**Background**
Builders of humanoid robots, research groups and prosthetics teams need a right hand that works in a human setting: it holds tools, carries bags and pinches small things. Their arms end at the wrist and have no room for drives, so the hand must contain everything that moves it. We want a five-finger bionic robot hand for them.

**Goals**
- Each finger moves on its own and closes from flat until its tip is within 5 mm of the palm, in 1.5 s or less. The thumb bends, and also swings across the palm.
- 10 N at each fingertip, closing or opening; 12 N at the thumb tip; 8 N sideways on a fingertip; 40 N of closing grip against the palm.
- 80 N hung on the four bent fingers.
- The grip holds when the supply is cut.
- A button on the back changes the set of grips.
- The electronics can be reached for repair without taking the fingers apart.

**Constraints**
- About 205 mm from wrist face to longest fingertip, relaxed and open. Palm at most 90 mm wide.
- 480 g.
- 7.4 V supply, 22 W.
- The arm has a hollow 42 mm spigot that enters up to 6.5 mm, held by four radial M3 set screws 4.5 mm from the wrist face. The arm is 48 mm across outside.
- Supply and RS485 come by one four-pole M12 T-coded cable inside the spigot. No wires may show.
- Dry indoor use.
- 200 a year. This is a premium product: cost ranks after strength and size.
- We are a small robotics firm with our own machine shop and assembly room. Suppliers within reach offer casting, moulding, forging, sheet work, printing, grinding, heat treatment, coating and electronics.

## Design

**Ten newtons from a straight finger**

The hardest case is the longest finger held straight. I divide it into 46, 26.5 and 27.3 mm, with the knuckle 107 mm above the wrist face. The pad presses 20 mm beyond the last joint, so 10 N acts 92.5 mm from the knuckle.

Three motors in each finger would break the mass limit, so one drive bends all three joints. I could couple them with cords. But a cord only pulls, and the fingers must also open with 10 N, so each joint would need a second cord and a way to keep both tight. Two crossed four-bar linkages in series push and pull. At full curl the joints stand at about 87, 88 and 56 degrees, which brings the tip within a few millimetres of the palm.

The coupling has its price. Near straight, the middle joint turns as fast as the knuckle and the end joint 1.5 times as fast. The drive must therefore supply 10 × (92.5 + 46.5 + 1.5 × 20), about 1.7 N m.

A worm wheel at the knuckle would hold without power. In a finger 15 mm deep its radius is about 5 mm, so a tooth takes 1700 / 5 = 340 N. With module 0.5 and a 4 mm face that is 340 / (4 × 0.5 × 0.4) = 425 MPa, too much for bronze that must last. A screw spreads the load over many turns. Its nut pulls an 8 mm crank, whose lever at a straight finger is 6.95 mm, so the nut needs 245 N. I estimate 290 N with friction in the guide and pins.

The screw is No. 6-32 with a lead of 0.794 mm. At a friction of 0.1 its efficiency is 42%, and it locks itself: the slope of the thread is 0.085 and the friction on its flanks 0.115. A lead above about 1.1 mm would let go. At that friction no brake is needed.

I specify a 12 × 33 mm coreless gear motor with encoder. At 1.25 A its 49:1 gearhead gives 94 N mm. Through a spur pair and the screw that is 2π × 94 × 0.95 × 0.42 / 0.794, about 295 N; at the 1.8 A limit it is 430 N. The rated margin is thin, and it depends on MoS2 paste keeping friction at 0.1. At 35,000 rpm the nut moves 9.5 mm/s, so its 11.1 mm stroke takes 1.2 s without load.

**Four drives across a tapering palm**

With each motor in line behind its screw, the motors would end about 26 mm above the wrist. Four of them span 66 mm at the finger pitch, and the palm is only 57 mm wide at a height of 31 mm. So I fold each motor back beside its screw with two equal 22-tooth gears, module 0.5. At 1.8 A they load the gearhead shaft with 137 / 5.5 / cos 20° = 27 N, of the 35 N it must be bought to bear.

The drag link runs about 4.1 mm to one side of the screw, so the nut tries to tip. Side walls take that moment: the nut is 8.17 mm wide in an 8.20 mm guide. This is the design's fussiest fit. Both pairs of faces are held to 0.012 mm, and each nut, spares included, is picked for its bracket. Closing thrust goes into a 1.27 kN ball thrust bearing, opening thrust through a cross pin into a bronze collar.

Each drive is a unit in a 7075 bracket. Five brackets are alike, four for the fingers and one for the thumb's swing. The chassis, also 7075, closes their guides with a plate 2 mm thick under the screw heads. Three M2.5 screws fix it to the wrist platform and two standoffs tie it to the back shell. Two bosses of the shell also stand behind the index and little fingers' brackets, to share the moment of the grip. The platform bears on a lip in the wrist ring, so a pull on the fingers presses it home and doesn't load its bond.

**A thumb that must cross the palm**

The thumb's root turns on an upright spindle, driven by the swing drive lying across the palm. A sixth drive sits in the thumb's own base. Near its open end, 12 N at the pad asks 12 × (55 + 1.5 × 20), about 1 N m. The nut's lever is 7.8 mm there and 4.6 mm at full bend, so 295 N gives 2.3 and 1.4 N m before friction.

A side load of 8 N, up to 82 mm from the spindle, asks 0.66 N m of the swing. Its shortest lever, 5.2 mm, gives 1.5 N m one way and about 0.8 N m the other, where the collar slides, before friction in guide and pins. The thumb's cable passes close behind the spindle, where the swing draws little of it.

**Making two hundred**

Die casting would need a tool for each of the many segment sizes, which 200 hands can't repay. Segments, tips, shell and thumb base are milled from 6061; the tips, middle segments and thumb segment are black anodised. Milling asks for open slots and rounded pocket corners, and the links need those slots anyway. Cranks and clevis drag links are milled from 42CrMo4. The coupling links are laser-cut from 1.9 mm full-hard 301 and reamed, and turn on hardened 420 pins. The screws are 42CrMo4, nitrided because they bend as they turn.

The palm cover is printed in PA12 powder. It has a 1.5 mm wall, grip ribs outside and props inside, and must spring about 4 mm to pass the thumb's root. The gear guard, which keeps the leads off the teeth, is printed too. Only the ribbed NBR pads get moulds.

Each motor has one six-core lead, plugged at both ends, to a single board behind the works. The fingers carry no wires. After a power cut, capacitors keep the controller alive for an estimated 37 ms at least; it needs 30 to brake the motors and store their counts. The M12 connector sits in the platform, inside the spigot.

**Putting it together**

Each drive is built in its bracket, then the finger on the drive. The swing drive, thumb root and four fingers go on the chassis. The leads are plugged in while this assembly stands 50 mm off the board, and then it drops in. Cover, thumb and thumb lid follow. For repair the hand comes off the arm, then thumb and cover come off, five screws free the works, and they lift on the slack of their leads.

**What the targets get**

- Movement: met. There are six independent drives; the fingertips end within about 3 mm of the palm; 1.2 s without load, loaded time to be tested.
- 10 N closing: met by calculation for short spells, 430 N at 1.8 A against about 290 N. At the continuous 1.25 A, 295 N leaves no real margin, so that is to be tested.
- 10 N opening: missed near straight. The sliding collar takes nearly as much torque as the thread (friction 0.1 at a mean radius of 2.8 mm), so 1.8 A gives about 137 × 0.95 / (0.30 + 0.28) = 225 N, or 8 N at the tip. From about 30 degrees of bend some 180 N is enough, and it is met. Standing still, the locked screw holds 10 N. If the collar runs more freely, opening against an obstacle at full current overstresses the screw, which I estimate bears it for some 10,000 turns; a cycle test must confirm this. A ball thrust bearing must go between collar and bracket, so that 1.25 A opens with 295 N too; that is as scant as in closing, and is to be tested as well. Its room, and the current that the screw then bears, have to be worked out.
- 12 N at the thumb: met by calculation. It asks 1 N m near the open end, where closing gives 2.3 and opening, at 1.8 A, 225 × 7.8 = 1.75 N m before friction.
- 8 N sideways: 8 × 92.5 = 740 N mm at the middle finger's knuckle, or 157 N on each bush and 22 MPa, where phosphor bronze yields above 150. The thumb's swing has 225 × 5.2 = 1.2 N m at 1.8 A the weaker way, against 0.66. Met for strength; play is to be tested.
- 40 N grip: met by calculation as four times 10 N. At full curl each asks some 850 N mm, or 224 N over the 3.8 mm lever, of the 430 N at 1.8 A. The cover's props are to be tested.
- 80 N hanging: 20 N at the end of a 46 mm segment, over the 3.8 mm lever at full bend, is 243 N at the nut, of the thrust bearing's 1.27 kN. Met, and without power as long as the screw locks.
- Grip without supply: met at a friction of 0.1; vibration is to be tested. Below 0.085 × cos 30° = 0.074 the screw lets go, and MoS2 paste can run that low. The least friction of run-in screws must be measured; if it is under that, they need a finer lead or a brake. There is no clutch or hand release, so a dead hand can't be opened by hand. It could keep someone's finger trapped, so each screw needs a release turned by hand from outside; its place has to be worked out. Its use makes the stored counts wrong, so the hand must then find its open end again before it grips.
- Button and access to the board: met. The button on the back works a switch on the board, and the fingers lift off whole with the works.
- Length: 205 mm relaxed, 207 mm with the finger straight. Met.
- Palm: 80 mm wide. Met.
- Mass: missed. I estimate 124 g of fingers, 195 g of palm drives, 106 g of thumb, 77 g of shell and chassis, and about 48 g of the rest: 550 g. I see no cheap way to save 70 g; will the buyer accept 550 g, plus what release, bearings and hood add?
- 22 W: not shown yet. A usual grip takes about 3 A, by estimate, which is 22 W already. All six motors at rated load would take 7.6 A, or 56 W, so the controller must slow the drives; the inlet is sized for the full current all the same. Six stalled at 1.8 A would still take 34 W, so it must tighten at most three at once, with 17 W, while the locked screws hold the others. This limit on the total has still to be built into the controller and measured. This may cost closing time under load.
- Arm and cable: met, with a 42 mm bore 6.5 mm deep in a 48 mm ring, four M3 holes 4.5 mm from its face, and the M12 connector. Hidden wires: missed at the thumb, where a short length of its lead shows beside the root. A printed hood, put on the root after the cover, must hide it and clear the whole swing. Its shape has to be worked out, as the open thumb brings the lead close to the edge of the cover's window.
- Dry indoor use: met. The joints are open, so the hand must be kept away from dust and water.
- Cost: not costed.

One case goes beyond the brief. A 50 N knock on a straight fingertip puts 1.22 kN on the nut, just under the thrust bearing's rating. But the knuckle pivot then carries the pull of drag link and coupling link together, about 2.1 kN, and may bend. A hardened steel in place of its 303 has to be worked out, and then tested, before I promise it.

The model that follows doesn't yet have the releases, the thrust bearings for opening or the hood. The series isn't released until they are in, a first hand has passed the tests that the targets still need, and the buyer has answered on mass.

design.py (build123d, millimetres) builds the pieces and their assembly, and ends with product, the parts list, where each made piece names the folder of its shop programs. Part 1 of 3:

FILE: design.py
"""Five-finger bionic right hand with six screw drives. z runs from the wrist face to the fingertips, x toward the little finger, y out of the palm."""

import functools
import math

from build123d import *


UP = (Align.CENTER, Align.CENTER, Align.MIN)
DOWN = (Align.CENTER, Align.CENTER, Align.MAX)
FAR = 120  # a cut that runs right through

# ---- Digits. A segment's origin is its lower pivot; pairs are (y, z), and it bends toward +y.
FINGERS = {  # knuckle, size, degrees bent at rest
    "index": ((-27.5, -1, 104), "", 5.5),
    "middle": ((-9.2, -1, 107), " long", 5),
    "ring": ((9.2, -1, 104), "", 4),
    "little": ((26.2, 1, 100.5), " short", 3.5),
}
FIRST_LENGTH = {"": 43.5, " long": 46, " short": 38.5}
MIDDLE_LENGTH = {"": 24, " long": 26.5, " short": 22}
THUMB_LENGTH = 35
STROKE = (-3, 87)  # degrees from straight at a knuckle; at the end the pads lie at the palm
TONGUE = 3.5  # half the width of a tongue, and of the bracket's ear
FORK = TONGUE + 0.1  # half the width of the fork that takes it
SHEET = 1.9  # links and cranks
SLOT = 2.1  # a link's slot
HUB = 3.9  # a tongue's radius round its pivot
EYE = 2.2  # a link's radius round its pin
LEAD_IN, NOSE = 0.3, 0.6  # the chamfer where one piece enters another, and that of a tongue's end
PIN, PIN_TIGHT, PIN_GRIP, PIN_HEAD = 2, 2.02, 1.6, (2.4, 0.5)  # hardened link pins in H7 holes, pressed under the head, which is their stop
PIN_RUN = 2.03  # the eye that turns on one
PIN_SEAT, PIN_SHORT, ANCHOR_SEAT, PIN_LONG, PIN_SUMP = 2.95, 6.3, 5.4, 10.2, 0.3  # where the heads bear, the shanks under them, and the room beyond a blind one
PIVOT, PIVOT_RUN, PIVOT_PILOT = 3, 2.97, 1.2  # the plain shank enters the far cheek, so that the M2 end carries no shear
PIVOT_HEAD, PIVOT_HEAD_HIGH, PIVOT_SEAT, PIVOT_END = 4.2, 0.9, 6.5, 2.5
PIVOT_SHANK = PIVOT_SEAT + FORK + PIVOT_PILOT
PIVOT_RELIEF, PIVOT_SLOT, PIVOT_NOSE = (1.45, 0.8), (0.8, 0.45), 0.15
AXLE_THREAD, AXLE_END, AXLE_FLOOR, AXLE_SLOT = (4, 0.5), -5.5, -5.7, 0.8  # the outer joints' headless axles screw into one cheek and end blind in the other
MIDDLE_AXLE, END_AXLE, AXLE_SHOULDER = 7.4, 6.6, FORK + 0.2  # where their slotted faces lie, and where the thread ends
BUSH, BUSH_TIGHT, BUSH_LENGTH, BUSH_PROUD = 4, 4.02, 2.4, 0.05  # the flanges stand proud of the tongue and take its side load
BUSH_FLANGE, BUSH_ROOM = (5.2, 0.5), 5.6
# Two crossed four-bar linkages in series: each link runs from an anchor at the back to a lever on the palm side.
FIRST_ANCHOR, FIRST_LEVER = (-3.5, 4.1), (4.7, 2.6)
SECOND_ANCHOR, SECOND_LEVER = (-4.8, 1.7), (4.9, 4.2)
FIRST_LINK_WIDE, SECOND_LINK_WIDE, SECOND_LINK_BOWS, SECOND_LINK_BEND = 2.6, 2.3, ((4.5, 3), (9, 0.5), (-5, -0.45)), 3
TIP_BORE, TIP_BORE_FROM, TIP_BORE_TO, TIP_BORE_DEEP = 4.5, (-4.8, 0), (-1.7, 19.3), 21  # it lightens the tip
CRANK_PIN = (6.6, 4.6)  # an 8 mm crank
CRANK_PIN_D, CRANK_PIN_RUN, CRANK_EYE = 2.5, 2.53, 2.4
CRANK_X = FORK + 0.1  # the inner face of the crank's side plate
CRANK_HUB, CRANK_ARM, CRANK_END = 3, (-2.6, 2.2), 22.4  # that plate: its radius round the pivot, its back and palm edges, and its top
CRANK_SADDLE, CRANK_PLAY = 1.6, 0.02  # the inner faces of the part that lies in the hollow's corner
CRANK_BRIDGE = [(CRANK_SADDLE, 7.7), (7.3, 7.7), (5.2, 10.6), (CRANK_SADDLE, 10.6)]  # it crosses the knuckle's arch and carries the lug
CRANK_SCREWS, CRANK_SCREW_ANGLE, CRANK_SEAT = (14.5, 20.5), 45, 7.2  # their heights, how far round toward the palm they stand, and the radius at which their heads bear
FITTED, FITTED_RUN, FITTED_SHANK, FITTED_SEAT = 2, 1.98, 1.8, 2.3  # these screws' plain shanks lie in H7 holes of wall and crank, and carry the torque
WINDOW = CRANK_X + SHEET  # half the width of the knuckle's window at the back
WINDOW_FLOOR, WINDOW_CORNER, THUMB_WINDOW_CORNER = 1.4, 3.2, 4.6
ARCH, ARCH_HIGH, ARCH_CORNER = 5, 12.2, 4.8  # the knuckle's opening toward the palm
PIVOT_BOSS = (3, 3.5)  # half the depth, and the height, of the pad inside the cheek that the knuckle's pivot screws into
CHEEK, LINK_BORE, LINK_BORE_AT, INNER_WALL = 5.3, 7, 1.4, 5.2
WINDOWS = {"": (18, 9, 13.4), " long": (17.3, 9, 12), " short": (15.8, 8.4, 12.6), " thumb": (13, 12, 9.4)}  # the back window's height; how deep the top is slotted at back and palm
POCKET_PALM, POCKET_CORNER = 5.6, 4.1  # the hollow in a first segment
FINGER_POCKET, THUMB_POCKET = (-6, 14.5), (-6.7, 8.4)  # its back, and its end under the upper pivot
MIDDLE_SLOTS = {"": (5.9, 9), " long": (8.2, 10.8), " short": (5.6, 8.8)}  # how deep the top is slotted at back and palm
MIDDLE_WAY = (5, -5.7, 5.9)  # the width, back and palm of the link's way
MIDDLE_SLOT_END, MIDDLE_WAY_END, MIDDLE_FLOOR, MIDDLE_HEEL = [(-9, 10), (9, 6.8)], 7.2, -3.4, 6.2  # the link's slit notches the shoulder at the back
SCOOP_RADIUS = 12
FIRST_SCOOP, THUMB_SCOOP, MIDDLE_SCOOP = 0.6, 0.9, {"": 1.3, " long": 1.3, " short": 0.5}  # how deep the sides are hollowed
# Rows of a rounded section: z, half the width, back, palm.
TIP_ROWS = {
    "": [(-5, 6.9, -6.6, 6.7), (1, 7, -6.7, 6.9), (7, 7.1, -6.7, 7.2), (12, 7.1, -6.4, 7.6), (17, 6.8, -5.9, 7.1), (21.5, 6, -5.2, 5.6), (24.6, 4.8, -4.4, 3.8), (26.5, 3.4, -3.5, 2.3), (27.3, 1.9, -2.3, 0.9)],
    " short": [(-5, 6.7, -6.6, 6.7), (1, 6.8, -6.6, 6.9), (6, 6.8, -6.5, 7), (11, 6.6, -6.2, 7.1), (15, 6.3, -5.7, 6.6), (18.7, 5.6, -5.1, 5.3), (21.5, 4.6, -4.3, 3.7), (23.3, 3.3, -3.4, 2.2), (24, 1.8, -2.3, 0.9)],
    " thumb": [(-5, 7.8, -7.4, 7.8), (1, 8, -7.5, 8), (7, 8.2, -7.4, 8.4), (13, 8.1, -6.8, 8.4), (19, 7.4, -5.8, 7.2), (23.5, 6.4, -4.8, 5.5), (26.8, 5.1, -3.8, 3.7), (28.8, 3.7, -2.9, 2.2), (29.5, 2.3, -2, 1.1)],
}
PAD_SEAT = 1.2  # the flat that a pad is bonded to
PAD_RIBS = {"": (1.1, 0.45, 0.35), " short": (1.1, 0.45, 0.35), " thumb": (2, 0.9, 0.6)}  # pitch, and the width and depth of the grooves
PAD_START, PAD_KEY_AT, PAD_KEY, PAD_PLAY = 8.4, 11.5, (3.4, 1.1), 0.05
TIP_SLOT_END, TIP_HEEL = 7.1, 4.4  # the link's slot; the tongue's back
TIP_SHOULDER = {"": (6.4, 7.4), " short": (6.4, 7.4), " thumb": (5.2, 7)}  # at back and palm

# ---- The drive, six alike, with its origin at the pivot that it turns
SCREW_X, SCREW_Y = -1.5, 7.8
MODULE, TEETH, GEAR_WIDE, BACKLASH = 0.5, 22, 2.5, 0.05
GEAR_HOLES, GEAR_HOLE, GEAR_HOLES_AT = 6, 1.6, 3.2  # they lighten the gear
MOTOR_Y = SCREW_Y - MODULE * TEETH
LEAD_D, LEAD, JOURNAL = 3.505, 0.794, 4
MOTOR_D, MOTOR_BOSS, MOTOR_HOLES, MOTOR_FACE = 12, 4, 8.2, -43.5
GEARHEAD_END, CAN_END, MOTOR_LENGTH, ENCODER_D, ENCODER_STRIP = 11.5, 31.5, 33, 9, 4.6  # planetary gearhead, coreless motor and encoder, from the face
ENCODER_SOCKET, ENCODER_SOCKET_AT, ENCODER_PLUG = (2, 8.6, 4.5), (7.2, 0, 25), (1.2, 7, 5)  # its mouth looks toward the face
SHAFT, SHAFT_RUN, SHAFT_FLAT = 3, 2.97, 1  # a D shaft, 2.5 over its flat
# The motor (1.1 ohm, 2 mN m/A) gives 2.4 mN m at 1.25 A for as long as it is asked, and 3.5 mN m at the controller's limit of 1.8 A. The gearhead (49:1, 0.8) makes that
# 94 and 137 mN m, of the 110 and 150 that it is rated for, and its ball bearings take 27 of their 35 N from the spur pair (0.95). The nitrided and phosphated screw, its nut, the gears
# and all pins run in MoS2 paste; at a friction of 0.1 the screw (0.42) still locks itself, and the nut pulls 295 and 430 N. With the guide and all pins,
# A knock of 50 N on a straight fingertip is 1220 N at the nut: 220 MPa in its stud, 125 in the crank's pin, and under the thrust bearing's static rating.
RATED, PEAK, SPEED = 1.75, 2.6, 77  # N m at a straight knuckle, at 1.25 and 1.8 A; degrees a second without load
BODY_LEFT, BODY_RIGHT, BODY_BACK, BODY_FACE, BODY_TOP = -7.8, 6.9, 3.1, 10.8, -8.6
BRIDGE_BACK, BRIDGE_TOP, BRIDGE_UNDER, BRIDGE_BLEND, NECK, UNDER_CRANK = -5.3, -6.2, -10.3, 2.2, 2.6, -7.7
FOOT_TOP, FOOT_FACE, FOOT_END, FOOT_RIGHT = -33.5, 12.2, -45, 4.8
WAIST_LEFT, WAIST, WAIST_RIGHT_TOP = -7, (-39.5, -29.5), -26  # the walls are thinner below their last holes
EAR, EAR_LOBE, EAR_SLOT_END = 4.5, 3, -2.6
GUIDE_LEFT, GUIDE_BACK, GUIDE_PLAY = -4.5, 4.8, 0.06
# The guide's side walls take the one-sided stud's moment off the screw. The nut runs close to the wall on the stud's side, where its foot bears in closing
# and the stud's end in opening. Each nut is picked for its anodised bracket, for 0.02 to 0.04 of play in all.
NUT_LEFT, NUT_RIGHT = GUIDE_LEFT + 0.025 - SCREW_X, CRANK_X - 0.005 - SCREW_X  # its sliding faces, from the screw
NUT_BAND = 0.012  # the tolerance of these faces from the thread, and of the walls from the bearing's seat
GUIDE_WINDOW = (3.7, -35.9, -17)  # width and ends of a slot behind the screw: its top stops the nut, and the collar's pin is punched out through it
THUMB_STOP = -20  # that slot's top in the bracket of the thumb, which opens less far
# The thrust of opening goes through a cross pin into a collar, which runs on a hardened shim; the shim is picked for 0.02 of end play at most.
LOCK, LOCK_SHIM, LOCK_PIN, LOCK_ROOM, LOCK_FLOOR = (4.03, 7, 3.2), (4.1, 7, 0.2), 6, (4.6, 3.7, 4.3), -36.3
LOCK_AT = LOCK_FLOOR + LOCK_SHIM[2]
LOCK_PIN_D, LOCK_PIN_AT = 1.5, LOCK_AT + LOCK[2] / 2
SCREW_WAY, RING_RELIEF = 4.3, (5.556, 0.3)  # the web under the collar, and its room for the bearing's inner ring
RADIAL, RADIAL_AT = (4, 7, 2.5), -40  # ball bearing MR74
THRUST, THRUST_AT = (4, 9, 4), -44.2  # thrust ball bearing of the size F4-9M, with a full complement of balls
COLLAR, GEAR_TOP = 6.2, -45.4
THREAD_TOP, THREAD_END, THREAD_RELIEF = -15, -31.4, (2.5, 1.3)
NUT_ABOVE, NUT_BELOW, NUT_STEP, NUT_CHAMFER = 2.5, 9.2, 6.2, 1.4
NUT_STOP = (1.5, 1.4)  # width and height of the lug that runs in the slot, and keeps the links from going over centre
DRAG_LENGTH, DRAG_EYE, DRAG_HOLE, DRAG_WIDE, DRAG_BOW = 15.9, 2.5, 3.03, 3.2, 0.7
DRAG_X = FORK - SHEET
# A digit's drag link is a clevis as wide as the bracket's ear, and shuts the mouth of the nut's guide. Sizes run from the crank's pin toward the nut, and toward the palm.
CLEVIS_BACK, CLEVIS_FACE, CLEVIS_END, CLEVIS_SLIT, CLEVIS_SINK = -0.5, 3.65, 12.8, 5.4, 118
CLEVIS_ROOM = (7.6, 3.05, 0.6)  # top, front and side of the room that the screw's end enters at full curl
CLEVIS_WAY = (TONGUE + 0.2, 11.7, -20.6)  # half the width, floor and end of its groove in the wall that closes the guide
NUT_FACE = DRAG_X - 0.1 - SCREW_X
STUD_RUN, STUD_LONG, STUD_FILLET = 2.97, 2.6, 0.38  # the swing link turns on a pin in the thumb's root, and all drag links on a stud of their nut
NUT_STUD, NUT_HOLE, NUT_EYE = 3.97, 4.03, 2.8  # the bronze stud is the thicker one
MOUNT_HOLES = [(x, z) for x in (-6.1, 5.3) for z in (-10.6, -14.8, -24)]  # M1.6, in the face
DOWELS, DOWEL, DOWEL_SEAT, DOWEL_SLIP, DOWEL_HOLE_DEEP = [(-6.1, -27.5), (5.3, -19.3)], (2, 6), 2.02, 2.03, 4.6  # set in the face with retaining compound, they place the bracket on the chassis
SIDE_HOLES = [(6.8, -15), (-6, -10.2)]  # M2, in the side of the thumb's bracket
SIDE_LUG, THUMB_BRIDGE_BACK, THUMB_SHOULDER = (1.8, 1.65), -4.4, (6.6, -11.8)  # the second lies in a lug (thickness, radius) beside the encoder; the guide's top is bevelled
THUMB_RELIEF = -1.5  # where the bridge begins to fall away under the segment's foot

# ---- Thumb. Its root turns about z, and has the thumb toward -y.
SWING_AT, SWING_OPEN, SWING_REST, SWING_STROKE = (-24.5, 9.5, 40), 165, 61, (-2, 78)
THUMB_AT, THUMB_TILT, THUMB_REST, THUMB_TIP_REST = (0, -59, 70.5), 44, 29, 8
ROOT_BOTTOM, ROOT_ARM, ROOT_CHEEK, ROOT_WEB, ROOT_HUB, ROOT_BOSS = 23.4, 4, 4, (9, 12.5), 4.5, 2.9
SPINDLE_SHANK = SWING_AT[2] + PIVOT_SEAT - ROOT_BOTTOM - ROOT_ARM + PIVOT_PILOT
SWING_PIN_TIGHT, SWING_PIN_HEAD = 3.02, (4.2, 0.6)  # the swing's crank pin is pressed from above through the whole cheek
THUMB_STROKE = (21, 82)  # degrees from its drive's axis; at the end the pad lies at the palm
ROOT_TONGUE = [(-12.5, 46.3), (-28.5, 30.8), (-27, 28.6), (-13.5, 25.9)]
LUG, LUG_UNDER, LUG_TOP = 4.3, 28, 32  # the chassis' lug under the swing drive
# Rows of the thumb base, about its drive: z, back, palm, and how full each quarter is, from the lid's palm edge round by the palm.
BASE_ROWS = [
    (-68, 1.4, 14, (5, 3.4, 3.4, 4)), (-58, -6.2, 16.4, (6, 3.6, 3.2, 4)), (-47, -10.7, 17.4, (6, 3.6, 2.8, 4.2)), (-34, -10.7, 19.5, (3.9, 3.2, 2.6, 4)),
    (-21, -10.6, 19.2, (3, 3.2, 3.1, 4)), (-11, -10.7, 18.8, (2.6, 3.4, 4.4, 4)), (-1, -10.7, 17.5, (2.6, 3.4, 4.4, 4)),
]
BASE_LEFT, BASE_RIGHT, LID_FACE, BASE_SEAM, BASE_SEAT, LID_ROOM = -10.4, 9.8, 8.8, 4.9, -9, 7.2
BASE_END, LID_END, BASE_END_CORNER = 12.3, 10.5, 5  # from the spindle
BASE_TOP, BASE_RIM = [(-14, -3.2), (-6, -5.6), (1, -8), (9, -11.7), (22, -15.4)], 1
BASE_POCKET = (-5, [(12.1, -20.6), (12.1, -27), (16.3, -27), (16.3, -20.6)])  # floor and corners of a pocket that thins its wall
CRADLE_CORNER = 2.1  # the ends of the round bed that the motor lies in
BASE_FACET = -10.3  # the flat along its back
BASE_HOLLOW = ((7.6, 23.6, -18), (3.3, 20.6, -36), (2.4, 20.4, -62), 5)  # the path and radius of the hollow that runs out along the lid's palm edge
LID_POCKET = [(-4.9, 0), (-4.9, -10.4), (-7.7, -10.4), (-7.7, -49), (-5, -54), (11.1, -54), (11.1, 0)]
LID_PANEL = (7.8, (-6, 10), (-43.5, -15.5))  # floor, y and z of the field in which the lid is thinnest
LID_CLIP = (0, 7.5)  # a grooved rib that keeps the lead off the gears
LID_BOSS, LID_BOSS_ROOM, LID_TAPPED = (4, 3), 4.1, 4.4  # two bosses place the lid and hold its blind threads
BASE_TIE = (14.5, -17.4)  # the screw that closes the base at its top
ROOT_SCREWS = [(8.5, -53), (-1.2, -52.3), (2, -58)]  # two fitted bolts, whose shanks carry the thumb; the last runs on into the lid
ROOT_BOLT, ROOT_PILOT, ROOT_TAPPED = (3.7, 5), 3, 9.5  # a bolt's shank and thread; the depths of its hole in the root

# ---- Palm. Rows: z; the reach toward thumb, little finger, back and palm; how full the back is at the little finger and at the thumb, and the palm.
SKIN_ROWS = [
    (0, 23.9, 23.9, 23.9, 23.9, 2, 2, 2), (5, 23.9, 23.9, 23.9, 23.9, 2, 2, 2), (11, 23.9, 23.9, 23.9, 23.9, 2, 2, 2), (20, 25.6, 24.5, 23.3, 24, 2, 2, 2.1),
    (31, 29.6, 27, 21.7, 23.8, 2, 2.3, 2.5), (42, 34.2, 30.5, 20.1, 23.4, 2.1, 2.6, 3.1), (54, 38, 35, 18.9, 22.6, 2.1, 2.8, 3.9), (66, 39.7, 38, 17.3, 21.8, 2.1, 3, 4.6),
    (80, 40, 39.6, 15.7, 21.2, 2.1, 3.1, 4.8), (94, 40, 40, 14.5, 20.6, 2.2, 3.2, 4.8), (108, 40, 40, 13.7, 20, 2.2, 3.2, 4.8),
]
THROAT_ROWS = [(15, 19.2, 19.2, 19.2, 19.2, 2, 2, 4.8), (21, 21.6, 20.8, 20.9, 20.9, 2, 2, 4.8), (31, 27.6, 25.2, 20.4, 21.5, 2, 2.3, 4.8)]  # the shell's inside above the ring
THROAT, THROAT_END, LIP = 39, 20, 1  # the ring's lip, which the platform bears on all round
WALL, COVER_WALL, SEAM_GAP, RIM = 1.2, 1.5, 0.3, 0.8
LUG_THICK, LUG_WIDE, LUG_END, LUG_BLEND, LUG_CORNER = 2.7, 4.2, 2.2, 18, 3.5  # the shell's tabs behind the covers' screws
WRIST, WRIST_HIGH, WRIST_BORE = 48, 10.5, 42  # the arm's spigot enters the 42 H7 bore; four M3 set screws, which come with the arm, hold it
WRIST_HOLES_AT, PLATFORM_SCREWS_AT, WRIST_SINKS = 4.5, 8, (4, 2.8)
PLATFORM_RUN, PLATFORM_PILOT, PLATFORM_THICK, PLATFORM_PANEL, PLATFORM_RECESS, PLATFORM_SCREWS = 41.96, 38.8, 4, 2, 35.5, (66, 90, 114)
THUMB_SEAM = [(-2.5, 110), (-2.7, 81), (-4.2, 65), (-7.8, 58.4), (-12.2, 52), (-14.3, 43), (-13.8, 34), (-10.6, 26.5), (-5.8, 21), (-4.6, 15), (-4, 12)]
LITTLE_SEAM = [(-0.5, 110), (-1, 70), (-3, 45), (-4.5, 22), (-4.6, 16), (-4, 12)]
SHELL_TOP = [(-42, 100.5), (-35, 102), (-24, 104.4), (-12, 105.9), (0, 106.4), (16, 105.6), (32, 103.8), (42, 102.6)]
COVER_TOP = [(-42, 92.5), (-28, 93), (-10, 94.5), (4, 94.3), (15, 92.2), (26, 88.8), (35, 87.4), (42, 87.6)]
COVER_CHEEK = [(1, 0), (4.5, -1.8), (7.3, -5.4), (9.5, -10), (14, -17)]  # the side walls' fall toward the palm
COVER_SIDE, COVER_BLEND = 30, 3
NOTCH_SIDE, NOTCH_BACK, NOTCH_BOTTOM, NOTCH_TOP = -8, 3.9, 21.6, 60
PALM_PROPS = [(-28, 76, 90, 12.1), (-6, 54, 76, 16.1), (2.5, 54, 76, 16.1), (11, 48, 76, 16.1), (26, 76, 85, 14.1)]  # x, heights and foot of the ribs that prop the cover on the chassis
SIDE_SCREWS = [(-1, 0.2, 80.6), (1, 3, 80.6), (-1, -2, 19.7), (1, -1, 19.7), (-1, 2.4, 19.7)]  # side, y, z
TOP_SCREW, TOP_BOSS = (1, 85), 2.5
RIB_FIRST, RIB_PITCH, RIB_WIDE, RIB_HIGH = 89.2, 7, 2.2, 0.8
RIB_ENDS = [(-37.5, 36.5), (-37.5, 36), (-37.5, 34.5), (-37.5, 32.5), (-8.5, 30.5), (-7, 27.5), (-6, 24.5), (-5, 22), (-4.5, 19.5), (-4.5, 17)]
BUTTON_AT, BUTTON, BUTTON_FLANGE, BUTTON_SEAT, BUTTON_PLAY = 50.6, 11.5, 13.1, -17.2, 0.25
SWITCH_WIDE, SWITCH_BODY, SWITCH_HIGH, SWITCH_BUTTON, SWITCH_TRAVEL = 6, 3.5, 4.3, 3.5, 0.25
BOARD_FACE, BOARD_THICK, BOARD_HOLES = -13.7, 1, [(-16.5, 42), (15, 40.5), (2, 25.5)]
BOARD_BOSS, BOARD_BOSS_BLEND = 4.4, 5
BUTTON_RUN, BUTTON_HOLLOW, BUTTON_FOOT, BUTTON_RIM, BUTTON_CROWN = 11.35, 9.5, 1, 2, 2.6
BUTTON_CEILING = SWITCH_HIGH + BUTTON_PLAY + BUTTON_SEAT - BOARD_FACE
BOARD_OUTLINE = [(-13.2, 14), (13.5, 14), (15.5, 28), (19, 44), (19, 55), (-22.3, 55), (-22.3, 44), (-16.5, 28)]
MOTOR_HEADER, SUPPLY_HEADER = (8, 4.4, 4.7, 6.2), (13.6, 5.6, 9, 14.5)  # Molex Pico-Clasp and Amass XT30(2+2): wide, deep, high, and high with the plug in
PLUG_TIGHT, PLUG_OUT = 0.03, 1.5
HEADERS_AT = {"index": (-7.2, 51.7), "middle": (-17.2, 51.7), "ring": (12.8, 51.7), "little": (2.8, 51.7), "thumb": (-8, 17.8), "swing": (10, 27.8)}
LANES = {"index": (-22.6, -20.6, 53.6), "middle": (None, -2.4, 49.4), "ring": (None, -0.6, 53.6), "little": (13.4, 16.1, 49.4)}  # x at which a lead passes a standoff and the gears; z of its slack loop
LANE_Y, LANE_TOP, LOOP, LOOP_FRONT, LIFT = -4.6, 59.3, 5.2, 10.5, 50  # the loops let the works lift so far off the board with their plugs in
GUARD_WALL, GUARD_GAP, GUARD_WEB = 0.8, 0.5, 5  # the gear guard
GUARD_THREAD, GUARD_SCREW, GUARD_PILOT = (1.6, -0.67), 7, (1.35, 5.4)  # its screws form their own threads
GUARD_SCREWS, GUARD_SWING = [(-1.5, 56.6), (-1.5, 60.6)], (-6, 7)
GUARD_OPEN = {"index": (-1, 1), "little": (1, FAR)}  # the side on which shell and cover stand for a cup's wall, and up to which y
SUPPLY_AT, SUPPLY_PINS = (-8, 25.5), [(-4.3, 0), (0.7, 0), (4.7, -1), (4.7, 1)]  # plus, minus and the bus
PLATE, SPOT_FACE, LAND_END, SPINE, SPINE_BACK, SPINE_FACE, RIB_TOP = 2, 0.3, -29.4, (-13, 12), 13.1, 16.1, 87.3  # the chassis
PLATE_ENDS, POSTS = (-37.2, 35.4), [(-37.2, -35.6), (33.6, 36.8)]  # a post at each end bears on the shell's upper tab
PROPPED, PROP, PROP_BLEND = ("index", "little"), 3, 2.5  # these fingers' brackets bear on bosses of the shell, which take the grip's moment off foot and standoffs
STANDOFFS, STANDOFF, STANDOFF_STUD, STANDOFF_TAPPED = [(-19.85, 69), (16.1, 69)], (3, 20), 3, 4.3  # they tie the plate's two ears to the back shell
STANDOFF_FACE, EAR_WIDE = FINGERS["index"][0][1] + BODY_FACE - STANDOFF[1], 3.8
SWING_WALL, SWING_TOP, COLUMN, CHASSIS_FOOT, CHASSIS_TOE = 14, (47.2, 53), (8, -32.5, -17), 18.5, (-29, -21)
FOOT_TAPPED, MOUNT_TAPPED, BOARD_TAPPED = 6, 4.6, 3.2
FOOT_SCREWS = [(11, -20.5), (11, -29), (3.8, -25)]  # M2.5, in the swing drive's y and z
SOCKET_AT, SOCKET_HOLE, SOCKET_THREAD, SOCKET_LENGTH, SOCKET_NUT = (5.4, -5.4), 12.2, (12, 1), 10.4, (14, 2)  # M12 T-coded, IEC 61076-2-111
SOCKET_BACK, SOCKET_CUPS, SOCKET_MOUTH, SOCKET_PITCH = 7, 3, (10, 10), 4.1
SOCKET_PANEL, SOCKET_SPOT = 1, 17  # its nut sits in a spot face, which leaves 7.4 of thread for the cable's coupling

# ---- Screws: thread, pitch, head, its height; countersunk ones to ISO 2009, the others to ISO 1207.
M1_6, M2, M2_5, M3 = (1.6, 0.35, 3, 1.1), (2, 0.4, 3.8, 1.3), (2.5, 0.45, 4.5, 1.6), (3, 0.5, 5.5, 2)
SUNK, SINK = (1.6, 0.35, 3, 1), 3.6  # and its countersink to ISO 15065
PIVOT_SCREW, FITTED_SCREW = (M2, PIVOT_RUN, PIVOT_HEAD, PIVOT_RELIEF), (M1_6, FITTED_RUN, M1_6[2], (1.15, 0.8))  # shoulder screws: thread, shank, head and relief
SET_SCREW_HOLE, SET_SCREW_IN = 2.05, 2.1
CLEAR = {1.6: 1.8, 2: 2.2, 2.5: 2.7}


# ---- Linkage


def swung(point, angle):
    """A point (y, z) after bending toward the palm."""
    c, s = math.cos(math.radians(angle)), math.sin(math.radians(angle))
    return point[0] * c + point[1] * s, point[1] * c - point[0] * s


def link_length(anchor, lever, segment):
    return round(math.dist(anchor, (lever[0], lever[1] + segment)), 1)


def follower(anchor, lever, segment, link, bent):
    """How far a link bends the next joint when the segment between its pins is bent."""
    y, z = swung(anchor, -bent)
    reach, arm = math.hypot(y, z - segment), math.hypot(*lever)
    gap = math.acos((reach**2 + arm**2 - link**2) / (2 * reach * arm))
    return math.degrees(math.atan2(y, z - segment) % math.tau - gap - math.atan2(*lever))


def nut_height(bent):
    y, z = swung(CRANK_PIN, bent)
    return z - math.sqrt(DRAG_LENGTH**2 - (SCREW_Y - y) ** 2)


FIRST_LINK = {size: link_length(FIRST_ANCHOR, FIRST_LEVER, length) for size, length in FIRST_LENGTH.items()}
SECOND_LINK = {size: link_length(SECOND_ANCHOR, SECOND_LEVER, length) for size, length in MIDDLE_LENGTH.items()}
THUMB_LINK = link_length(swung(FIRST_ANCHOR, -THUMB_REST), swung(SECOND_LEVER, THUMB_TIP_REST), THUMB_LENGTH)


# ---- Shapes that several pieces start from


def section(z, left, right, back, palm, fullness, middle=0):
    """A rounded outline at height z. Fullness, for each quarter from +x round by +y: 2 is an ellipse, 5 nearly square."""
    points = []
    for k in range(32):
        c, s = math.sin(math.tau * k / 32), -math.cos(math.tau * k / 32)
        n = fullness[(k // 8 - 1) % 4]
        r = (abs(c) ** n + abs(s) ** n) ** (-1 / n)
        points.append(Vector((right if c > 0 else left) * r * c, middle + (palm if s > 0 else back) * r * s, z))
    return Wire([Edge.make_spline(points, periodic=True, parameters=list(range(33)))])


def limb(rows, fullness):
    """A smooth body through rows of z, half the width, back and palm."""
    return Solid.make_loft([section(z, half, half, (palm - back) / 2, (palm - back) / 2, [fullness] * 4, (palm + back) / 2) for z, half, back, palm in rows])


def palm_loft(rows):
    return Solid.make_loft([section(z, *reach, (palm, palm, thumb, little)) for z, *reach, little, thumb, palm in rows])


def inset(rows, wall):
    return [(z, *(r - wall for r in reach), little, thumb, palm) for z, *reach, little, thumb, palm in rows]


@functools.cache
def skin(wall=0.0):
    """The palm's outer body, or what lies one wall inside it."""
    return palm_loft(inset(SKIN_ROWS, wall))


def between(rows, z, column):
    """A size of the rows at height z."""
    a, b = next((a, b) for a, b in zip(rows, rows[1:]) if z <= b[0])
    return a[column] + (b[column] - a[column]) * (z - a[0]) / (b[0] - a[0])


def outline(points, radii=()):
    """A polygon; radii are (corner, radius)."""
    with BuildSketch() as shape:
        with BuildLine():
            Polyline(*points, close=True)
        make_face()
        for corner, radius in radii:
            fillet(shape.vertices().sort_by_distance((*points[corner], 0))[0], radius)
    face = shape.face()
    return face if face.normal_at().Z > 0 else -face


def belt(*circles):
    """The outline drawn tight round circles (centre, radius) that are listed counter-clockwise."""
    runs = []
    for (a, ra), (b, rb) in zip(circles, circles[1:] + circles[:1]):
        turn = math.atan2(b[1] - a[1], b[0] - a[0]) - math.acos((ra - rb) / math.dist(a, b))
        out = Vector(math.cos(turn), math.sin(turn))
        runs.append((Vector(*a) + out * ra, Vector(*b) + out * rb))
    edges = []
    for (p, q), (following, _) in zip(runs, runs[1:] + runs[:1]):
        edges += [Edge.make_line(p, q), Edge.make_tangent_arc(q, (q - p).normalized(), following)]
    return Face(Wire(edges))


def box(x, y, z):
    """A block between two values of x, of y and of z."""
    return Solid.make_box(x[1] - x[0], y[1] - y[0], z[1] - z[0], Plane((x[0], y[0], z[0])))


def across(face, x0=-FAR, x1=FAR):
    """An outline in (y, z), drawn along x."""
    return Solid.extrude(Plane.YZ.offset(x0) * face, (x1 - x0, 0, 0))


def through(face, y0=-FAR, y1=FAR):
    """An outline in (x, z), drawn along y."""
    return Solid.extrude(Plane.XZ.offset(-y0) * face, (0, y1 - y0, 0))


def upright(face, z0, z1):
    """An outline in (x, y), drawn along z."""
    return Solid.extrude(Plane.XY.offset(z0) * face, (0, 0, z1 - z0))


def on_side(x, point, way=1):
    """A place on a face at x; its z points out of that face."""
    return Location(Plane((x, *point), x_dir=(0, 0, 1), z_dir=(way, 0, 0)))


def on_face(y, point, way=1):
    """A place (x, z) on a face at y; its z points out of that face."""
    return Location(Plane((point[0], y, point[1]), x_dir=(1, 0, 0), z_dir=(0, way, 0)))


def seated_hole(diameter, head, depth):
    """A hole that starts at the seat of a head, and the room for that head."""
    Cylinder(diameter / 2, depth, align=DOWN, mode=Mode.SUBTRACT)
    Cylinder(head / 2 + 0.15, 8, align=UP, mode=Mode.SUBTRACT)


def pivot_hole(length):
    """From the head's seat: the reamed way of the shank, whose floor it bears on, and the thread beyond."""
    seated_hole(PIVOT, PIVOT_HEAD, length)
    Hole(M2[0] / 2, FAR)


def axle_hole():
    """From the middle of a fork: the thread in the near cheek, and the blind reamed seat in the far one."""
    Cylinder(AXLE_THREAD[0] / 2, FAR, align=UP, mode=Mode.SUBTRACT)
    Cylinder(PIVOT / 2, -AXLE_FLOOR, align=DOWN, mode=Mode.SUBTRACT)


def pin_head(diameter):
    return diameter + PIN_HEAD[0] - PIN


def pin_hole(diameter=PIN, depth=FAR):
    """From the head's seat."""
    Cylinder(diameter / 2, depth, align=DOWN, mode=Mode.SUBTRACT)
    Cylinder(pin_head(diameter) / 2 + 0.1, 8, align=UP, mode=Mode.SUBTRACT)


def nose(z):
    """The two wedges that give a tongue, which ends at z, its lead-in."""
    out = math.copysign(1, z)
    return [through(outline([(x * (TONGUE - 2 * NOSE), z + out * NOSE), (x * (TONGUE + NOSE), z + out * NOSE), (x * (TONGUE + NOSE), z - out * 2 * NOSE)])) for x in (1, -1)]


def tongue_holes(lever):
    """The bore of a tongue's two bushes, with their flanges' seats, and its link pin's hole."""
    with Locations(*[on_side(way * (TONGUE + BUSH_PROUD - BUSH_FLANGE[1]), (0, 0), way) for way in (1, -1)]):
        CounterSinkHole(BUSH / 2, BUSH / 2 + LEAD_IN, TONGUE, 90)
        Cylinder(BUSH_ROOM / 2, 1, align=UP, mode=Mode.SUBTRACT)
    with Locations(on_side(PIN_SEAT, lever)):
        pin_hole()


def fork_slot(bottom):
    return outline([(-FORK, bottom + FORK), (FORK, bottom + FORK), (FORK, FAR), (-FORK, FAR)]).fuse(Face(Wire.make_circle(FORK)).moved(Pos(0, bottom + FORK))).clean().face()


def scoop(x, low, high, deep):
    """The barrel that hollows a segment's side, which lies at x, between two heights."""
    over = 1.3
    reach, rise = over * (high - low) / 2, over**2 * deep
    edge = Edge.make_three_point_arc((SCOOP_RADIUS - rise, 0, -reach), (SCOOP_RADIUS, 0, 0), (SCOOP_RADIUS - rise, 0, reach))
    a, b = edge.start_point(), edge.end_point()
    rim = Wire([edge, *Wire.make_polygon([b, (0, 0, b.Z), (0, 0, a.Z), a], close=False).edges()])
    return Solid.revolve(Face(rim), 360, Axis.Z).moved(Pos(x + math.copysign(SCOOP_RADIUS - deep, x), 0, (low + high) / 2) * Rot(0, 0, 90))


# ---- Digits


def crank_screw_places():
    return [Rot(0, 0, CRANK_SCREW_ANGLE) * on_side(CRANK_SEAT, (0, z)) for z in CRANK_SCREWS]


def hollow(back, play=0.0):
    """The hollow of a first segment, from above."""
    side, palm = WINDOW - play, POCKET_PALM - play
    return outline([(-FORK, back), (side, back), (side, palm), (-FORK, palm)], [(k, POCKET_CORNER - play) for k in range(4)])


def opening(half, high, corner, boss=False):
    """An arch over the knuckle, in (x, z); with boss, it leaves the pad inside the -x cheek."""
    foot = [(-half, PIVOT_BOSS[1] + 2.5), (-FORK, PIVOT_BOSS[1]), (-FORK, -FAR)] if boss else [(-half, -FAR)]
    return outline([(half, -FAR), (half, high), (-half, high), *foot], [(1, corner), (2, corner)])


def first_segment(size):
    """An oval sleeve, forked at both ends, that carries the crank in the palm-side corner of its hollow."""
    thumb = size == " thumb"
    length = THUMB_LENGTH if thumb else FIRST_LENGTH[size]
    window, back_slot, palm_slot = WINDOWS[size]
    back, end = THUMB_POCKET if thumb else FINGER_POCKET
    if thumb:
        rows = [(-6.5, 8.4, -8.2, 9.2), (8, 8.5, -8.3, 9), (length - 12, 8.2, -8, 8.4), (length + 8, 7.9, -7.4, 7.8)]
        top = [(10, length - 2), (1.6, length + 4.7), (-4, length + 4.7), (-10, length + 2.6)]
        foot = belt(((0, 0), CHEEK), ((2.6, -1.2), 3.2), ((4.4, 2), 3), ((7, 11), 3), ((-7, 8), 3), ((-4, -1.4), 3))
        fullness, corner, scoops = 2.4, THUMB_WINDOW_CORNER, (8.35, 6, length - 6, THUMB_SCOOP)
    else:
        rows = [(-6, 7.7, -7.3, 7.2), (9, 7.7, -7.6, 7.6), (length - 17, 7.4, -7.6, 7.5), (length - 4, 7.6, -7.5, 7.4), (length + 8, 7.5, -7.3, 7.2)]
        top = [(9, length - 4), (-0.7, length + 5.7), (-5.5, length + 5.7), (-9, length + 3.6)]
        foot = belt(((0, 0), CHEEK), ((6, 13), 3), ((-6, 5), 3))
        fullness, corner, scoops = 2.8, WINDOW_CORNER, (7.5, 8, length - 6, FIRST_SCOOP)
    sides = foot.fuse(outline([(top[-1][0], 8), (0, 5), (top[0][0], 13), *top], [(4, 4), (5, 4)])).clean().face()
    with BuildPart() as segment:
        add(limb(rows, fullness))
        add(across(sides), mode=Mode.INTERSECT)
        add([scoop(way * scoops[0], *scoops[1:]) for way in (-1, 1)], mode=Mode.SUBTRACT)
        add(through(opening(ARCH, ARCH_HIGH, ARCH_CORNER, boss=True), 0, FAR), mode=Mode.SUBTRACT)
        add(through(opening(ARCH, ARCH_HIGH, ARCH_CORNER), PIVOT_BOSS[0], FAR), mode=Mode.SUBTRACT)
        add(through(opening(WINDOW, window, corner, boss=True), -FAR, WINDOW_FLOOR), mode=Mode.SUBTRACT)
        add(through(opening(WINDOW, window, corner), -FAR, -PIVOT_BOSS[0]), mode=Mode.SUBTRACT)
        add(through(fork_slot(length - min(back_slot, palm_slot))), mode=Mode.SUBTRACT)
        add(upright(hollow(back), -FAR, length - end), mode=Mode.SUBTRACT)
        if thumb:
            add(through(fork_slot(length - back_slot), -FAR, POCKET_PALM), mode=Mode.SUBTRACT)
        else:
            add(through(fork_slot(length - palm_slot), -INNER_WALL, FAR), mode=Mode.SUBTRACT)
            with Locations(on_side(ANCHOR_SEAT, (SECOND_ANCHOR[0], length + SECOND_ANCHOR[1]))):
                pin_hole(depth=PIN_LONG + PIN_SUMP)
            with Locations((0, LINK_BORE_AT, length - end - 1)):  # the link's way
                Cylinder(LINK_BORE / 2, length, align=UP, mode=Mode.SUBTRACT)
        with Locations(on_side(PIVOT_SEAT, (0, 0))):
            pivot_hole(PIVOT_SHANK)
        with Locations(on_side(0, (0, length))):
            axle_hole()
        with Locations(*crank_screw_places()):
            seated_hole(FITTED, M1_6[2], 2)
    return segment.part


def middle_segment(size):
    """A slotted tongue below, a waist with hollow sides, a fork above."""
    length, (back_slot, palm_slot), (wide, back, palm) = MIDDLE_LENGTH[size], MIDDLE_SLOTS[size], MIDDLE_WAY
    rows = [(-5, 7, -6.7, 7.1), (8, 7.1, -6.7, 7), (length - 6, 6.8, -6.5, 6.9), (length + 6, 6.7, -6, 6.8)]
    shoulder = [(-9, 6.9), (-1, 8.5), (9, 9.6)]
    top = [(9, length - 4.6), (0.9, length + 3.9), (-3.5, length + 3.9), (-9, length + 0.6)]
    tongue = belt(((0, 0), HUB), ((6.5, 4), 2.5), ((2.5, 9), 2.5)).fuse(outline([(-2, 1), (9, 4), (9, 10), (-9, 10), (-9, MIDDLE_HEEL), (-2, MIDDLE_HEEL)], [(5, 1.1)])).clean().face()
    with BuildPart() as segment:
        add(across(outline(shoulder + top, [(4, 3.5), (5, 3.5)])))
        add(across(tongue, -TONGUE, TONGUE))
        add(limb(rows, 2.4), mode=Mode.INTERSECT)
        add([scoop(way * 6.9, 9.6, length - 1.8, MIDDLE_SCOOP[size]) for way in (-1, 1)], mode=Mode.SUBTRACT)
        add(across(outline([(-9, -9), (9, -9), *MIDDLE_SLOT_END[::-1]]), -SLOT / 2, SLOT / 2), mode=Mode.SUBTRACT)
        add(through(fork_slot(length - back_slot)), mode=Mode.SUBTRACT)
        add(through(fork_slot(length - palm_slot), MIDDLE_FLOOR, FAR), mode=Mode.SUBTRACT)
        with BuildSketch(Plane.XY.offset(MIDDLE_WAY_END)):  # the link's way
            with Locations((0, (back + palm) / 2)):
                SlotOverall(palm - back, wide, rotation=90)
        extrude(amount=length, mode=Mode.SUBTRACT)
        add(nose(-HUB), mode=Mode.SUBTRACT)
        tongue_holes(FIRST_LEVER)
        with Locations(on_side(0, (0, length))):
            axle_hole()
    return segment.part


def pad_room(play=0.0):
    """Where the pad sits on a tip, with the key that locates it."""
    seat, (wide, deep) = PAD_SEAT, PAD_KEY
    low, high = PAD_KEY_AT - wide / 2 + play, PAD_KEY_AT + wide / 2 - play
    points = [(seat, PAD_START + play), (12, PAD_START + play), (12, 40), (seat, 40), (seat, high), (seat - deep + play, high), (seat - deep + play, low), (seat, low)]
    return across(outline(points, [(0, 1), (5, 1), (6, 1)]))


def tip_bore():
    """The mouth of the bore that lightens a tip; its z points out of the tip."""
    return Location(Plane((0, *TIP_BORE_FROM), x_dir=(1, 0, 0), z_dir=Vector(0, *TIP_BORE_FROM) - Vector(0, *TIP_BORE_TO)))


def tip_body(size):
    back, palm = TIP_SHOULDER[size]
    heel = outline([(-10, TIP_HEEL), (0, TIP_HEEL), (0, 10), (-10, 10)])
    tongue = belt(((0, 0), HUB), ((6.3, 3.6), 2.3), ((6, 8), 3), ((0.3, 8), 3)).fuse(heel).clean().face()
    with BuildPart() as tip:
        add(across(outline([(-10, back), (10, palm), (10, 40), (-10, 40)])))
        add(across(tongue.fillet_2d(1, tongue.vertices().sort_by_distance((-HUB, TIP_HEEL, 0))[:1]), -TONGUE, TONGUE))
        add(limb(TIP_ROWS[size], 2.5), mode=Mode.INTERSECT)
        add(pad_room(), mode=Mode.SUBTRACT)
        add(box((-SLOT / 2, SLOT / 2), (-12, 12), (-9, TIP_SLOT_END)), mode=Mode.SUBTRACT)
        add(nose(-HUB), mode=Mode.SUBTRACT)
        tongue_holes(SECOND_LEVER)
        with Locations(tip_bore()):
            Hole(TIP_BORE / 2, TIP_BORE_DEEP)
    return tip.part


def tip_pad(size):
    rows, (pitch, wide, deep) = TIP_ROWS[size], PAD_RIBS[size]
    first = PAD_START + 2.6
    with BuildPart() as pad:
        add(limb(rows, 2.5))
        add(pad_room(PAD_PLAY), mode=Mode.INTERSECT)
        grooves = []
        for z in [first + k * pitch for k in range(int((rows[-1][0] - 2.4 - first) / pitch) + 1)]:
            half, back, palm = (between(rows, z, column) for column in (1, 2, 3))
            floor = Face(section(0, half - deep / 2, half - deep / 2, (palm - back) / 2, (palm - back) / 2 - deep, [2.5] * 4, (palm + back) / 2))
            grooves.append(upright(outline([(-12, PAD_SEAT + 0.8), (12, PAD_SEAT + 0.8), (12, 12), (-12, 12)]).cut(floor).face(), z - wide / 2, z + wide / 2))
        add(grooves, mode=Mode.SUBTRACT)
    return pad.part


def coupling_link(length):
    with BuildPart() as link:
        with BuildSketch() as plan:
            with Locations((length / 2, 0)):
                Rectangle(length, FIRST_LINK_WIDE)
            with Locations((0, 0), (length, 0)):
                Circle(EYE)
            fillet([v for v in plan.vertices() if abs(abs(v.Y) - FIRST_LINK_WIDE / 2) < 1e-6], 2)
        extrude(amount=SHEET)
        with Locations((0, 0), (length, 0)):
            Hole(PIN_RUN / 2)
    return link.part


def bowed_link(length):
    """Bowed, to pass behind the middle joint's pivot and before the end joint's."""
    with BuildPart() as link:
        with BuildSketch():
            with BuildLine() as path:
                FilletPolyline((0, 0), *SECOND_LINK_BOWS[:-1], Vector(length, 0) + SECOND_LINK_BOWS[-1], (length, 0), radius=SECOND_LINK_BEND)
            SlotArc(path.wire(), SECOND_LINK_WIDE)
            with Locations((0, 0), (length, 0)):
                Circle(EYE)
        extrude(amount=SHEET)
        with Locations((0, 0), (length, 0)):
            Hole(PIN_RUN / 2)
    return link.part

def make_first_segment():
    return first_segment("")


def make_first_segment_long():
    return first_segment(" long")


def make_first_segment_short():
    return first_segment(" short")


def make_thumb_segment():
    return first_segment(" thumb")


def make_middle_segment():
    return middle_segment("")


def make_middle_segment_long():
    return middle_segment(" long")


def make_middle_segment_short():
    return middle_segment(" short")


def make_tip():
    return tip_body("")


def make_tip_short():
    return tip_body(" short")


def make_thumb_tip():
    return tip_body(" thumb")


def make_pad():
    return tip_pad("")


def make_pad_short():
    return tip_pad(" short")


def make_thumb_pad():
    return tip_pad(" thumb")


def make_first_link():
    return coupling_link(FIRST_LINK[""])


def make_first_link_long():
    return coupling_link(FIRST_LINK[" long"])


def make_first_link_short():
    return coupling_link(FIRST_LINK[" short"])


def make_second_link():
    return bowed_link(SECOND_LINK[""])


def make_second_link_long():
    return bowed_link(SECOND_LINK[" long"])


def make_second_link_short():
    return bowed_link(SECOND_LINK[" short"])


def make_thumb_link():
    return coupling_link(THUMB_LINK)


def stud(diameter, length):
    """A stud on z = 0, with a fillet at its root."""
    radius = diameter / 2
    with BuildPart() as part:
        with BuildSketch(Plane.XZ):
            Rectangle(radius, length, align=Align.MIN)
            Rectangle(radius + STUD_FILLET, STUD_FILLET, align=Align.MIN)
            with Locations((radius + STUD_FILLET, STUD_FILLET)):
                Circle(STUD_FILLET, mode=Mode.SUBTRACT)
        revolve(axis=Axis.Z)
    return part.part


def make_crank():
    """A side plate on the pivot, a saddle that is screwed into the segment, and a bridge that brings the lug to the middle of the knuckle."""
    (back, front), (under, over) = CRANK_ARM, (CRANK_BRIDGE[0][1], CRANK_BRIDGE[-1][1])
    arm = outline([(back, 0), (front, 0), (front, under), (POCKET_PALM, under), (POCKET_PALM, CRANK_END), (CRANK_SADDLE, CRANK_END), (CRANK_SADDLE, CRANK_SCREWS[0]), (back, under)], [(2, 1.65)])
    lug = belt((CRANK_PIN, CRANK_EYE), ((CRANK_PIN[0] - 1.2, over - 1.5), 1.2))
    with BuildPart() as crank:
        add(across(arm.fuse(Face(Wire.make_circle(CRANK_HUB))).clean().face(), CRANK_X, WINDOW))
        add(box((CRANK_SADDLE, WINDOW), (CRANK_SADDLE, POCKET_PALM), (under, CRANK_END)))
        add(upright(hollow(-FAR, CRANK_PLAY), -FAR, FAR), mode=Mode.INTERSECT)
        add(across(outline(CRANK_BRIDGE), -TONGUE, TONGUE))
        add(across(lug, -SHEET / 2, SHEET / 2))
        with Locations(on_side(0, (0, 0))):
            Hole(PIVOT / 2, FAR)
        with Locations(on_side(0, CRANK_PIN)):
            Hole(CRANK_PIN_RUN / 2, FAR)
        with Locations(*crank_screw_places()):
            CounterBoreHole(M1_6[0] / 2, FITTED / 2, FITTED_SEAT, CRANK_SEAT)
    return crank.part


def make_drag_link():
    """The knuckle's clevis: its slit takes the crank's lug, and one cheek runs on down the guide to the nut's stud. z = 0 is the middle of the slit."""
    top, front, side = CLEVIS_ROOM
    with BuildPart() as link:
        with BuildSketch() as plan:
            Circle(DRAG_EYE)
            add(outline([(0, CLEVIS_BACK), (CLEVIS_END, CLEVIS_BACK), (CLEVIS_END, CLEVIS_FACE), (top - 0.3, CLEVIS_FACE), (0, DRAG_EYE)], [(3, 30)]))
            fillet(plan.vertices().sort_by_distance((DRAG_EYE, CLEVIS_BACK, 0))[0], 1.05)
        extrude(amount=TONGUE, both=True)
        with BuildSketch(Plane.XY.offset(DRAG_X)):
            add(belt(((DRAG_LENGTH, 0), NUT_EYE), ((CLEVIS_END - 3, CLEVIS_BACK + 1.8), 1.7)))
        extrude(amount=TONGUE - DRAG_X)
        add(upright(outline([(top, -FAR), (FAR, -FAR), (FAR, front), (top, front)], [(3, 1.05)]), -FAR, side), mode=Mode.SUBTRACT)
        add(box((-FAR, CLEVIS_SLIT), (-FAR, FAR), (-SLOT / 2, SLOT / 2)), mode=Mode.SUBTRACT)
        with Locations(Pos(0, 0, -PIN_SEAT) * Rot(180, 0, 0)):
            pin_hole(CRANK_PIN_D)
        with Locations(Pos(DRAG_LENGTH, 0, DRAG_X) * Rot(180, 0, 0)):
            CounterSinkHole(NUT_HOLE / 2, NUT_HOLE / 2 + STUD_FILLET, FAR, CLEVIS_SINK)
    return link.part


def drag_eyes():
    """Each eye, on the face that lies toward its stud's root, and its bore."""
    return [(Pos(0, 0, SHEET), DRAG_HOLE), (Pos(DRAG_LENGTH, 0, 0) * Rot(180, 0, 0), NUT_HOLE)]


def make_swing_link():
    """Bowed, to pass the bracket's neck; from the root's pin to the nut's stud, where the guide's wall keeps it on."""
    with BuildPart() as link:
        with BuildSketch():
            SlotArc(Edge.make_three_point_arc((0, 0), (DRAG_LENGTH / 2, DRAG_BOW), (DRAG_LENGTH, 0)), DRAG_WIDE)
            Circle(DRAG_EYE)
            with Locations((DRAG_LENGTH, 0)):
                Circle(NUT_EYE)
        extrude(amount=SHEET)
        for place, bore in drag_eyes():
            with Locations(place):
                CounterSinkHole(bore / 2, bore / 2 + STUD_FILLET, FAR, 90)
    return link.part


def make_swing_pin():
    """z = 0 is under its head; the swing link turns on the end below the root's cheek."""
    with BuildPart() as pin:
        Cylinder(SWING_PIN_HEAD[0] / 2, SWING_PIN_HEAD[1], align=UP)
        Cylinder(STUD_RUN / 2, ROOT_CHEEK + STUD_LONG, align=DOWN)
        Cylinder(SWING_PIN_TIGHT / 2, ROOT_CHEEK - LEAD_IN, align=DOWN)
        with Locations((0, 0, -ROOT_CHEEK)):
            Cone(STUD_RUN / 2, SWING_PIN_TIGHT / 2, LEAD_IN, align=UP)
        chamfer(pin.edges().group_by(Axis.Z)[0], LEAD_IN)
    return pin.part


def link_pin(length, diameter=PIN):
    """z = 0 is under its head."""
    tight = diameter + PIN_TIGHT - PIN
    with BuildPart() as pin:
        Cylinder(pin_head(diameter) / 2, PIN_HEAD[1], align=UP)
        Cylinder(diameter / 2, length, align=DOWN)
        Cylinder(tight / 2, PIN_GRIP, align=DOWN)
        with Locations((0, 0, -PIN_GRIP)):
            Cone(diameter / 2, tight / 2, LEAD_IN, align=DOWN)
        chamfer(pin.edges().group_by(Axis.Z)[0], LEAD_IN)
    return pin.part


def make_crank_pin():
    return link_pin(PIN_SHORT, CRANK_PIN_D)


def make_link_pin():
    return link_pin(PIN_SHORT)


def make_anchor_pin():
    return link_pin(PIN_LONG)


def pivot_screw(shank, end=PIVOT_END, size=PIVOT_SCREW):
    """A slotted shoulder screw. As a pivot its shoulder seats in the far cheek, so that the fork isn't squeezed."""
    thread, diameter, head, (core, relief) = size
    with BuildPart() as screw:
        Cylinder(head / 2, PIVOT_HEAD_HIGH, align=UP)
        chamfer(screw.edges().group_by(Axis.Z)[-1], 0.2)
        Cylinder(diameter / 2, shank, align=DOWN)
        chamfer(screw.edges().group_by(Axis.Z)[0], PIVOT_NOSE)
        with Locations((0, 0, -shank)):
            Cylinder(core / 2, relief, align=DOWN)
        with Locations((0, 0, -shank - relief)):
            Cylinder(thread[0] / 2, end - relief, align=DOWN)
        chamfer(screw.edges().group_by(Axis.Z)[0], LEAD_IN)
        with Locations((0, 0, PIVOT_HEAD_HIGH)):
            Box(2 * head, PIVOT_SLOT[0], 2 * PIVOT_SLOT[1], mode=Mode.SUBTRACT)
    return screw.part


def make_pivot():
    return pivot_screw(PIVOT_SHANK)


def axle(face):
    """A slotted headless screw with a long plain shank; z = 0 is the middle of its fork."""
    with BuildPart() as part:
        with Locations((0, 0, face)):
            Cylinder(AXLE_THREAD[0] / 2, face - AXLE_SHOULDER, align=DOWN)
            chamfer(part.edges().filter_by(GeomType.CIRCLE), LEAD_IN)
            Cylinder(PIVOT_RUN / 2, face - AXLE_END, align=DOWN)
            chamfer(part.edges().group_by(Axis.Z)[0], PIVOT_NOSE)
            Box(2 * AXLE_THREAD[0], PIVOT_SLOT[0], 2 * AXLE_SLOT, mode=Mode.SUBTRACT)
    return part.part


def make_middle_axle():
    return axle(MIDDLE_AXLE)


def make_end_axle():
    return axle(END_AXLE)


def make_swing_spindle():
    return pivot_screw(SPINDLE_SHANK)


def make_root_bolt():
    return pivot_screw(*ROOT_BOLT)


def make_crank_screw():
    return pivot_screw(FITTED_SHANK, size=FITTED_SCREW)


def make_bush():
    """z = 0 is the face of its flange."""
    with BuildPart() as bush:
        Cylinder(BUSH_FLANGE[0] / 2, BUSH_FLANGE[1], align=DOWN)
        Cylinder(BUSH_TIGHT / 2, BUSH_LENGTH, align=DOWN)
        chamfer(bush.edges().group_by(Axis.Z)[0], 0.2)
        Hole(PIVOT / 2)
    return bush.part


def make_lock_pin():
    """A slotted spring pin to ISO 8752, as it sits in its hole."""
    with BuildPart() as pin:
        Cylinder(LOCK_PIN_D / 2, LOCK_PIN)
        chamfer(pin.edges().filter_by(GeomType.CIRCLE), 0.15)
        Hole(LOCK_PIN_D / 2 - 0.3)
        Box(LOCK_PIN_D, 0.18, LOCK_PIN, align=(Align.MIN, Align.CENTER, Align.CENTER), mode=Mode.SUBTRACT)
    return pin.part


def make_dowel():
    with BuildPart() as dowel:
        Cylinder(DOWEL[0] / 2, DOWEL[1], align=DOWN)
        chamfer(dowel.edges().filter_by(GeomType.CIRCLE), 0.2)
    return dowel.part


# ---- Drive


def motor_screw_places():
    return [Pos(SCREW_X + way * MOTOR_HOLES / 2, MOTOR_Y, FOOT_END) * Rot(180, 0, 0) for way in (-1, 1)]
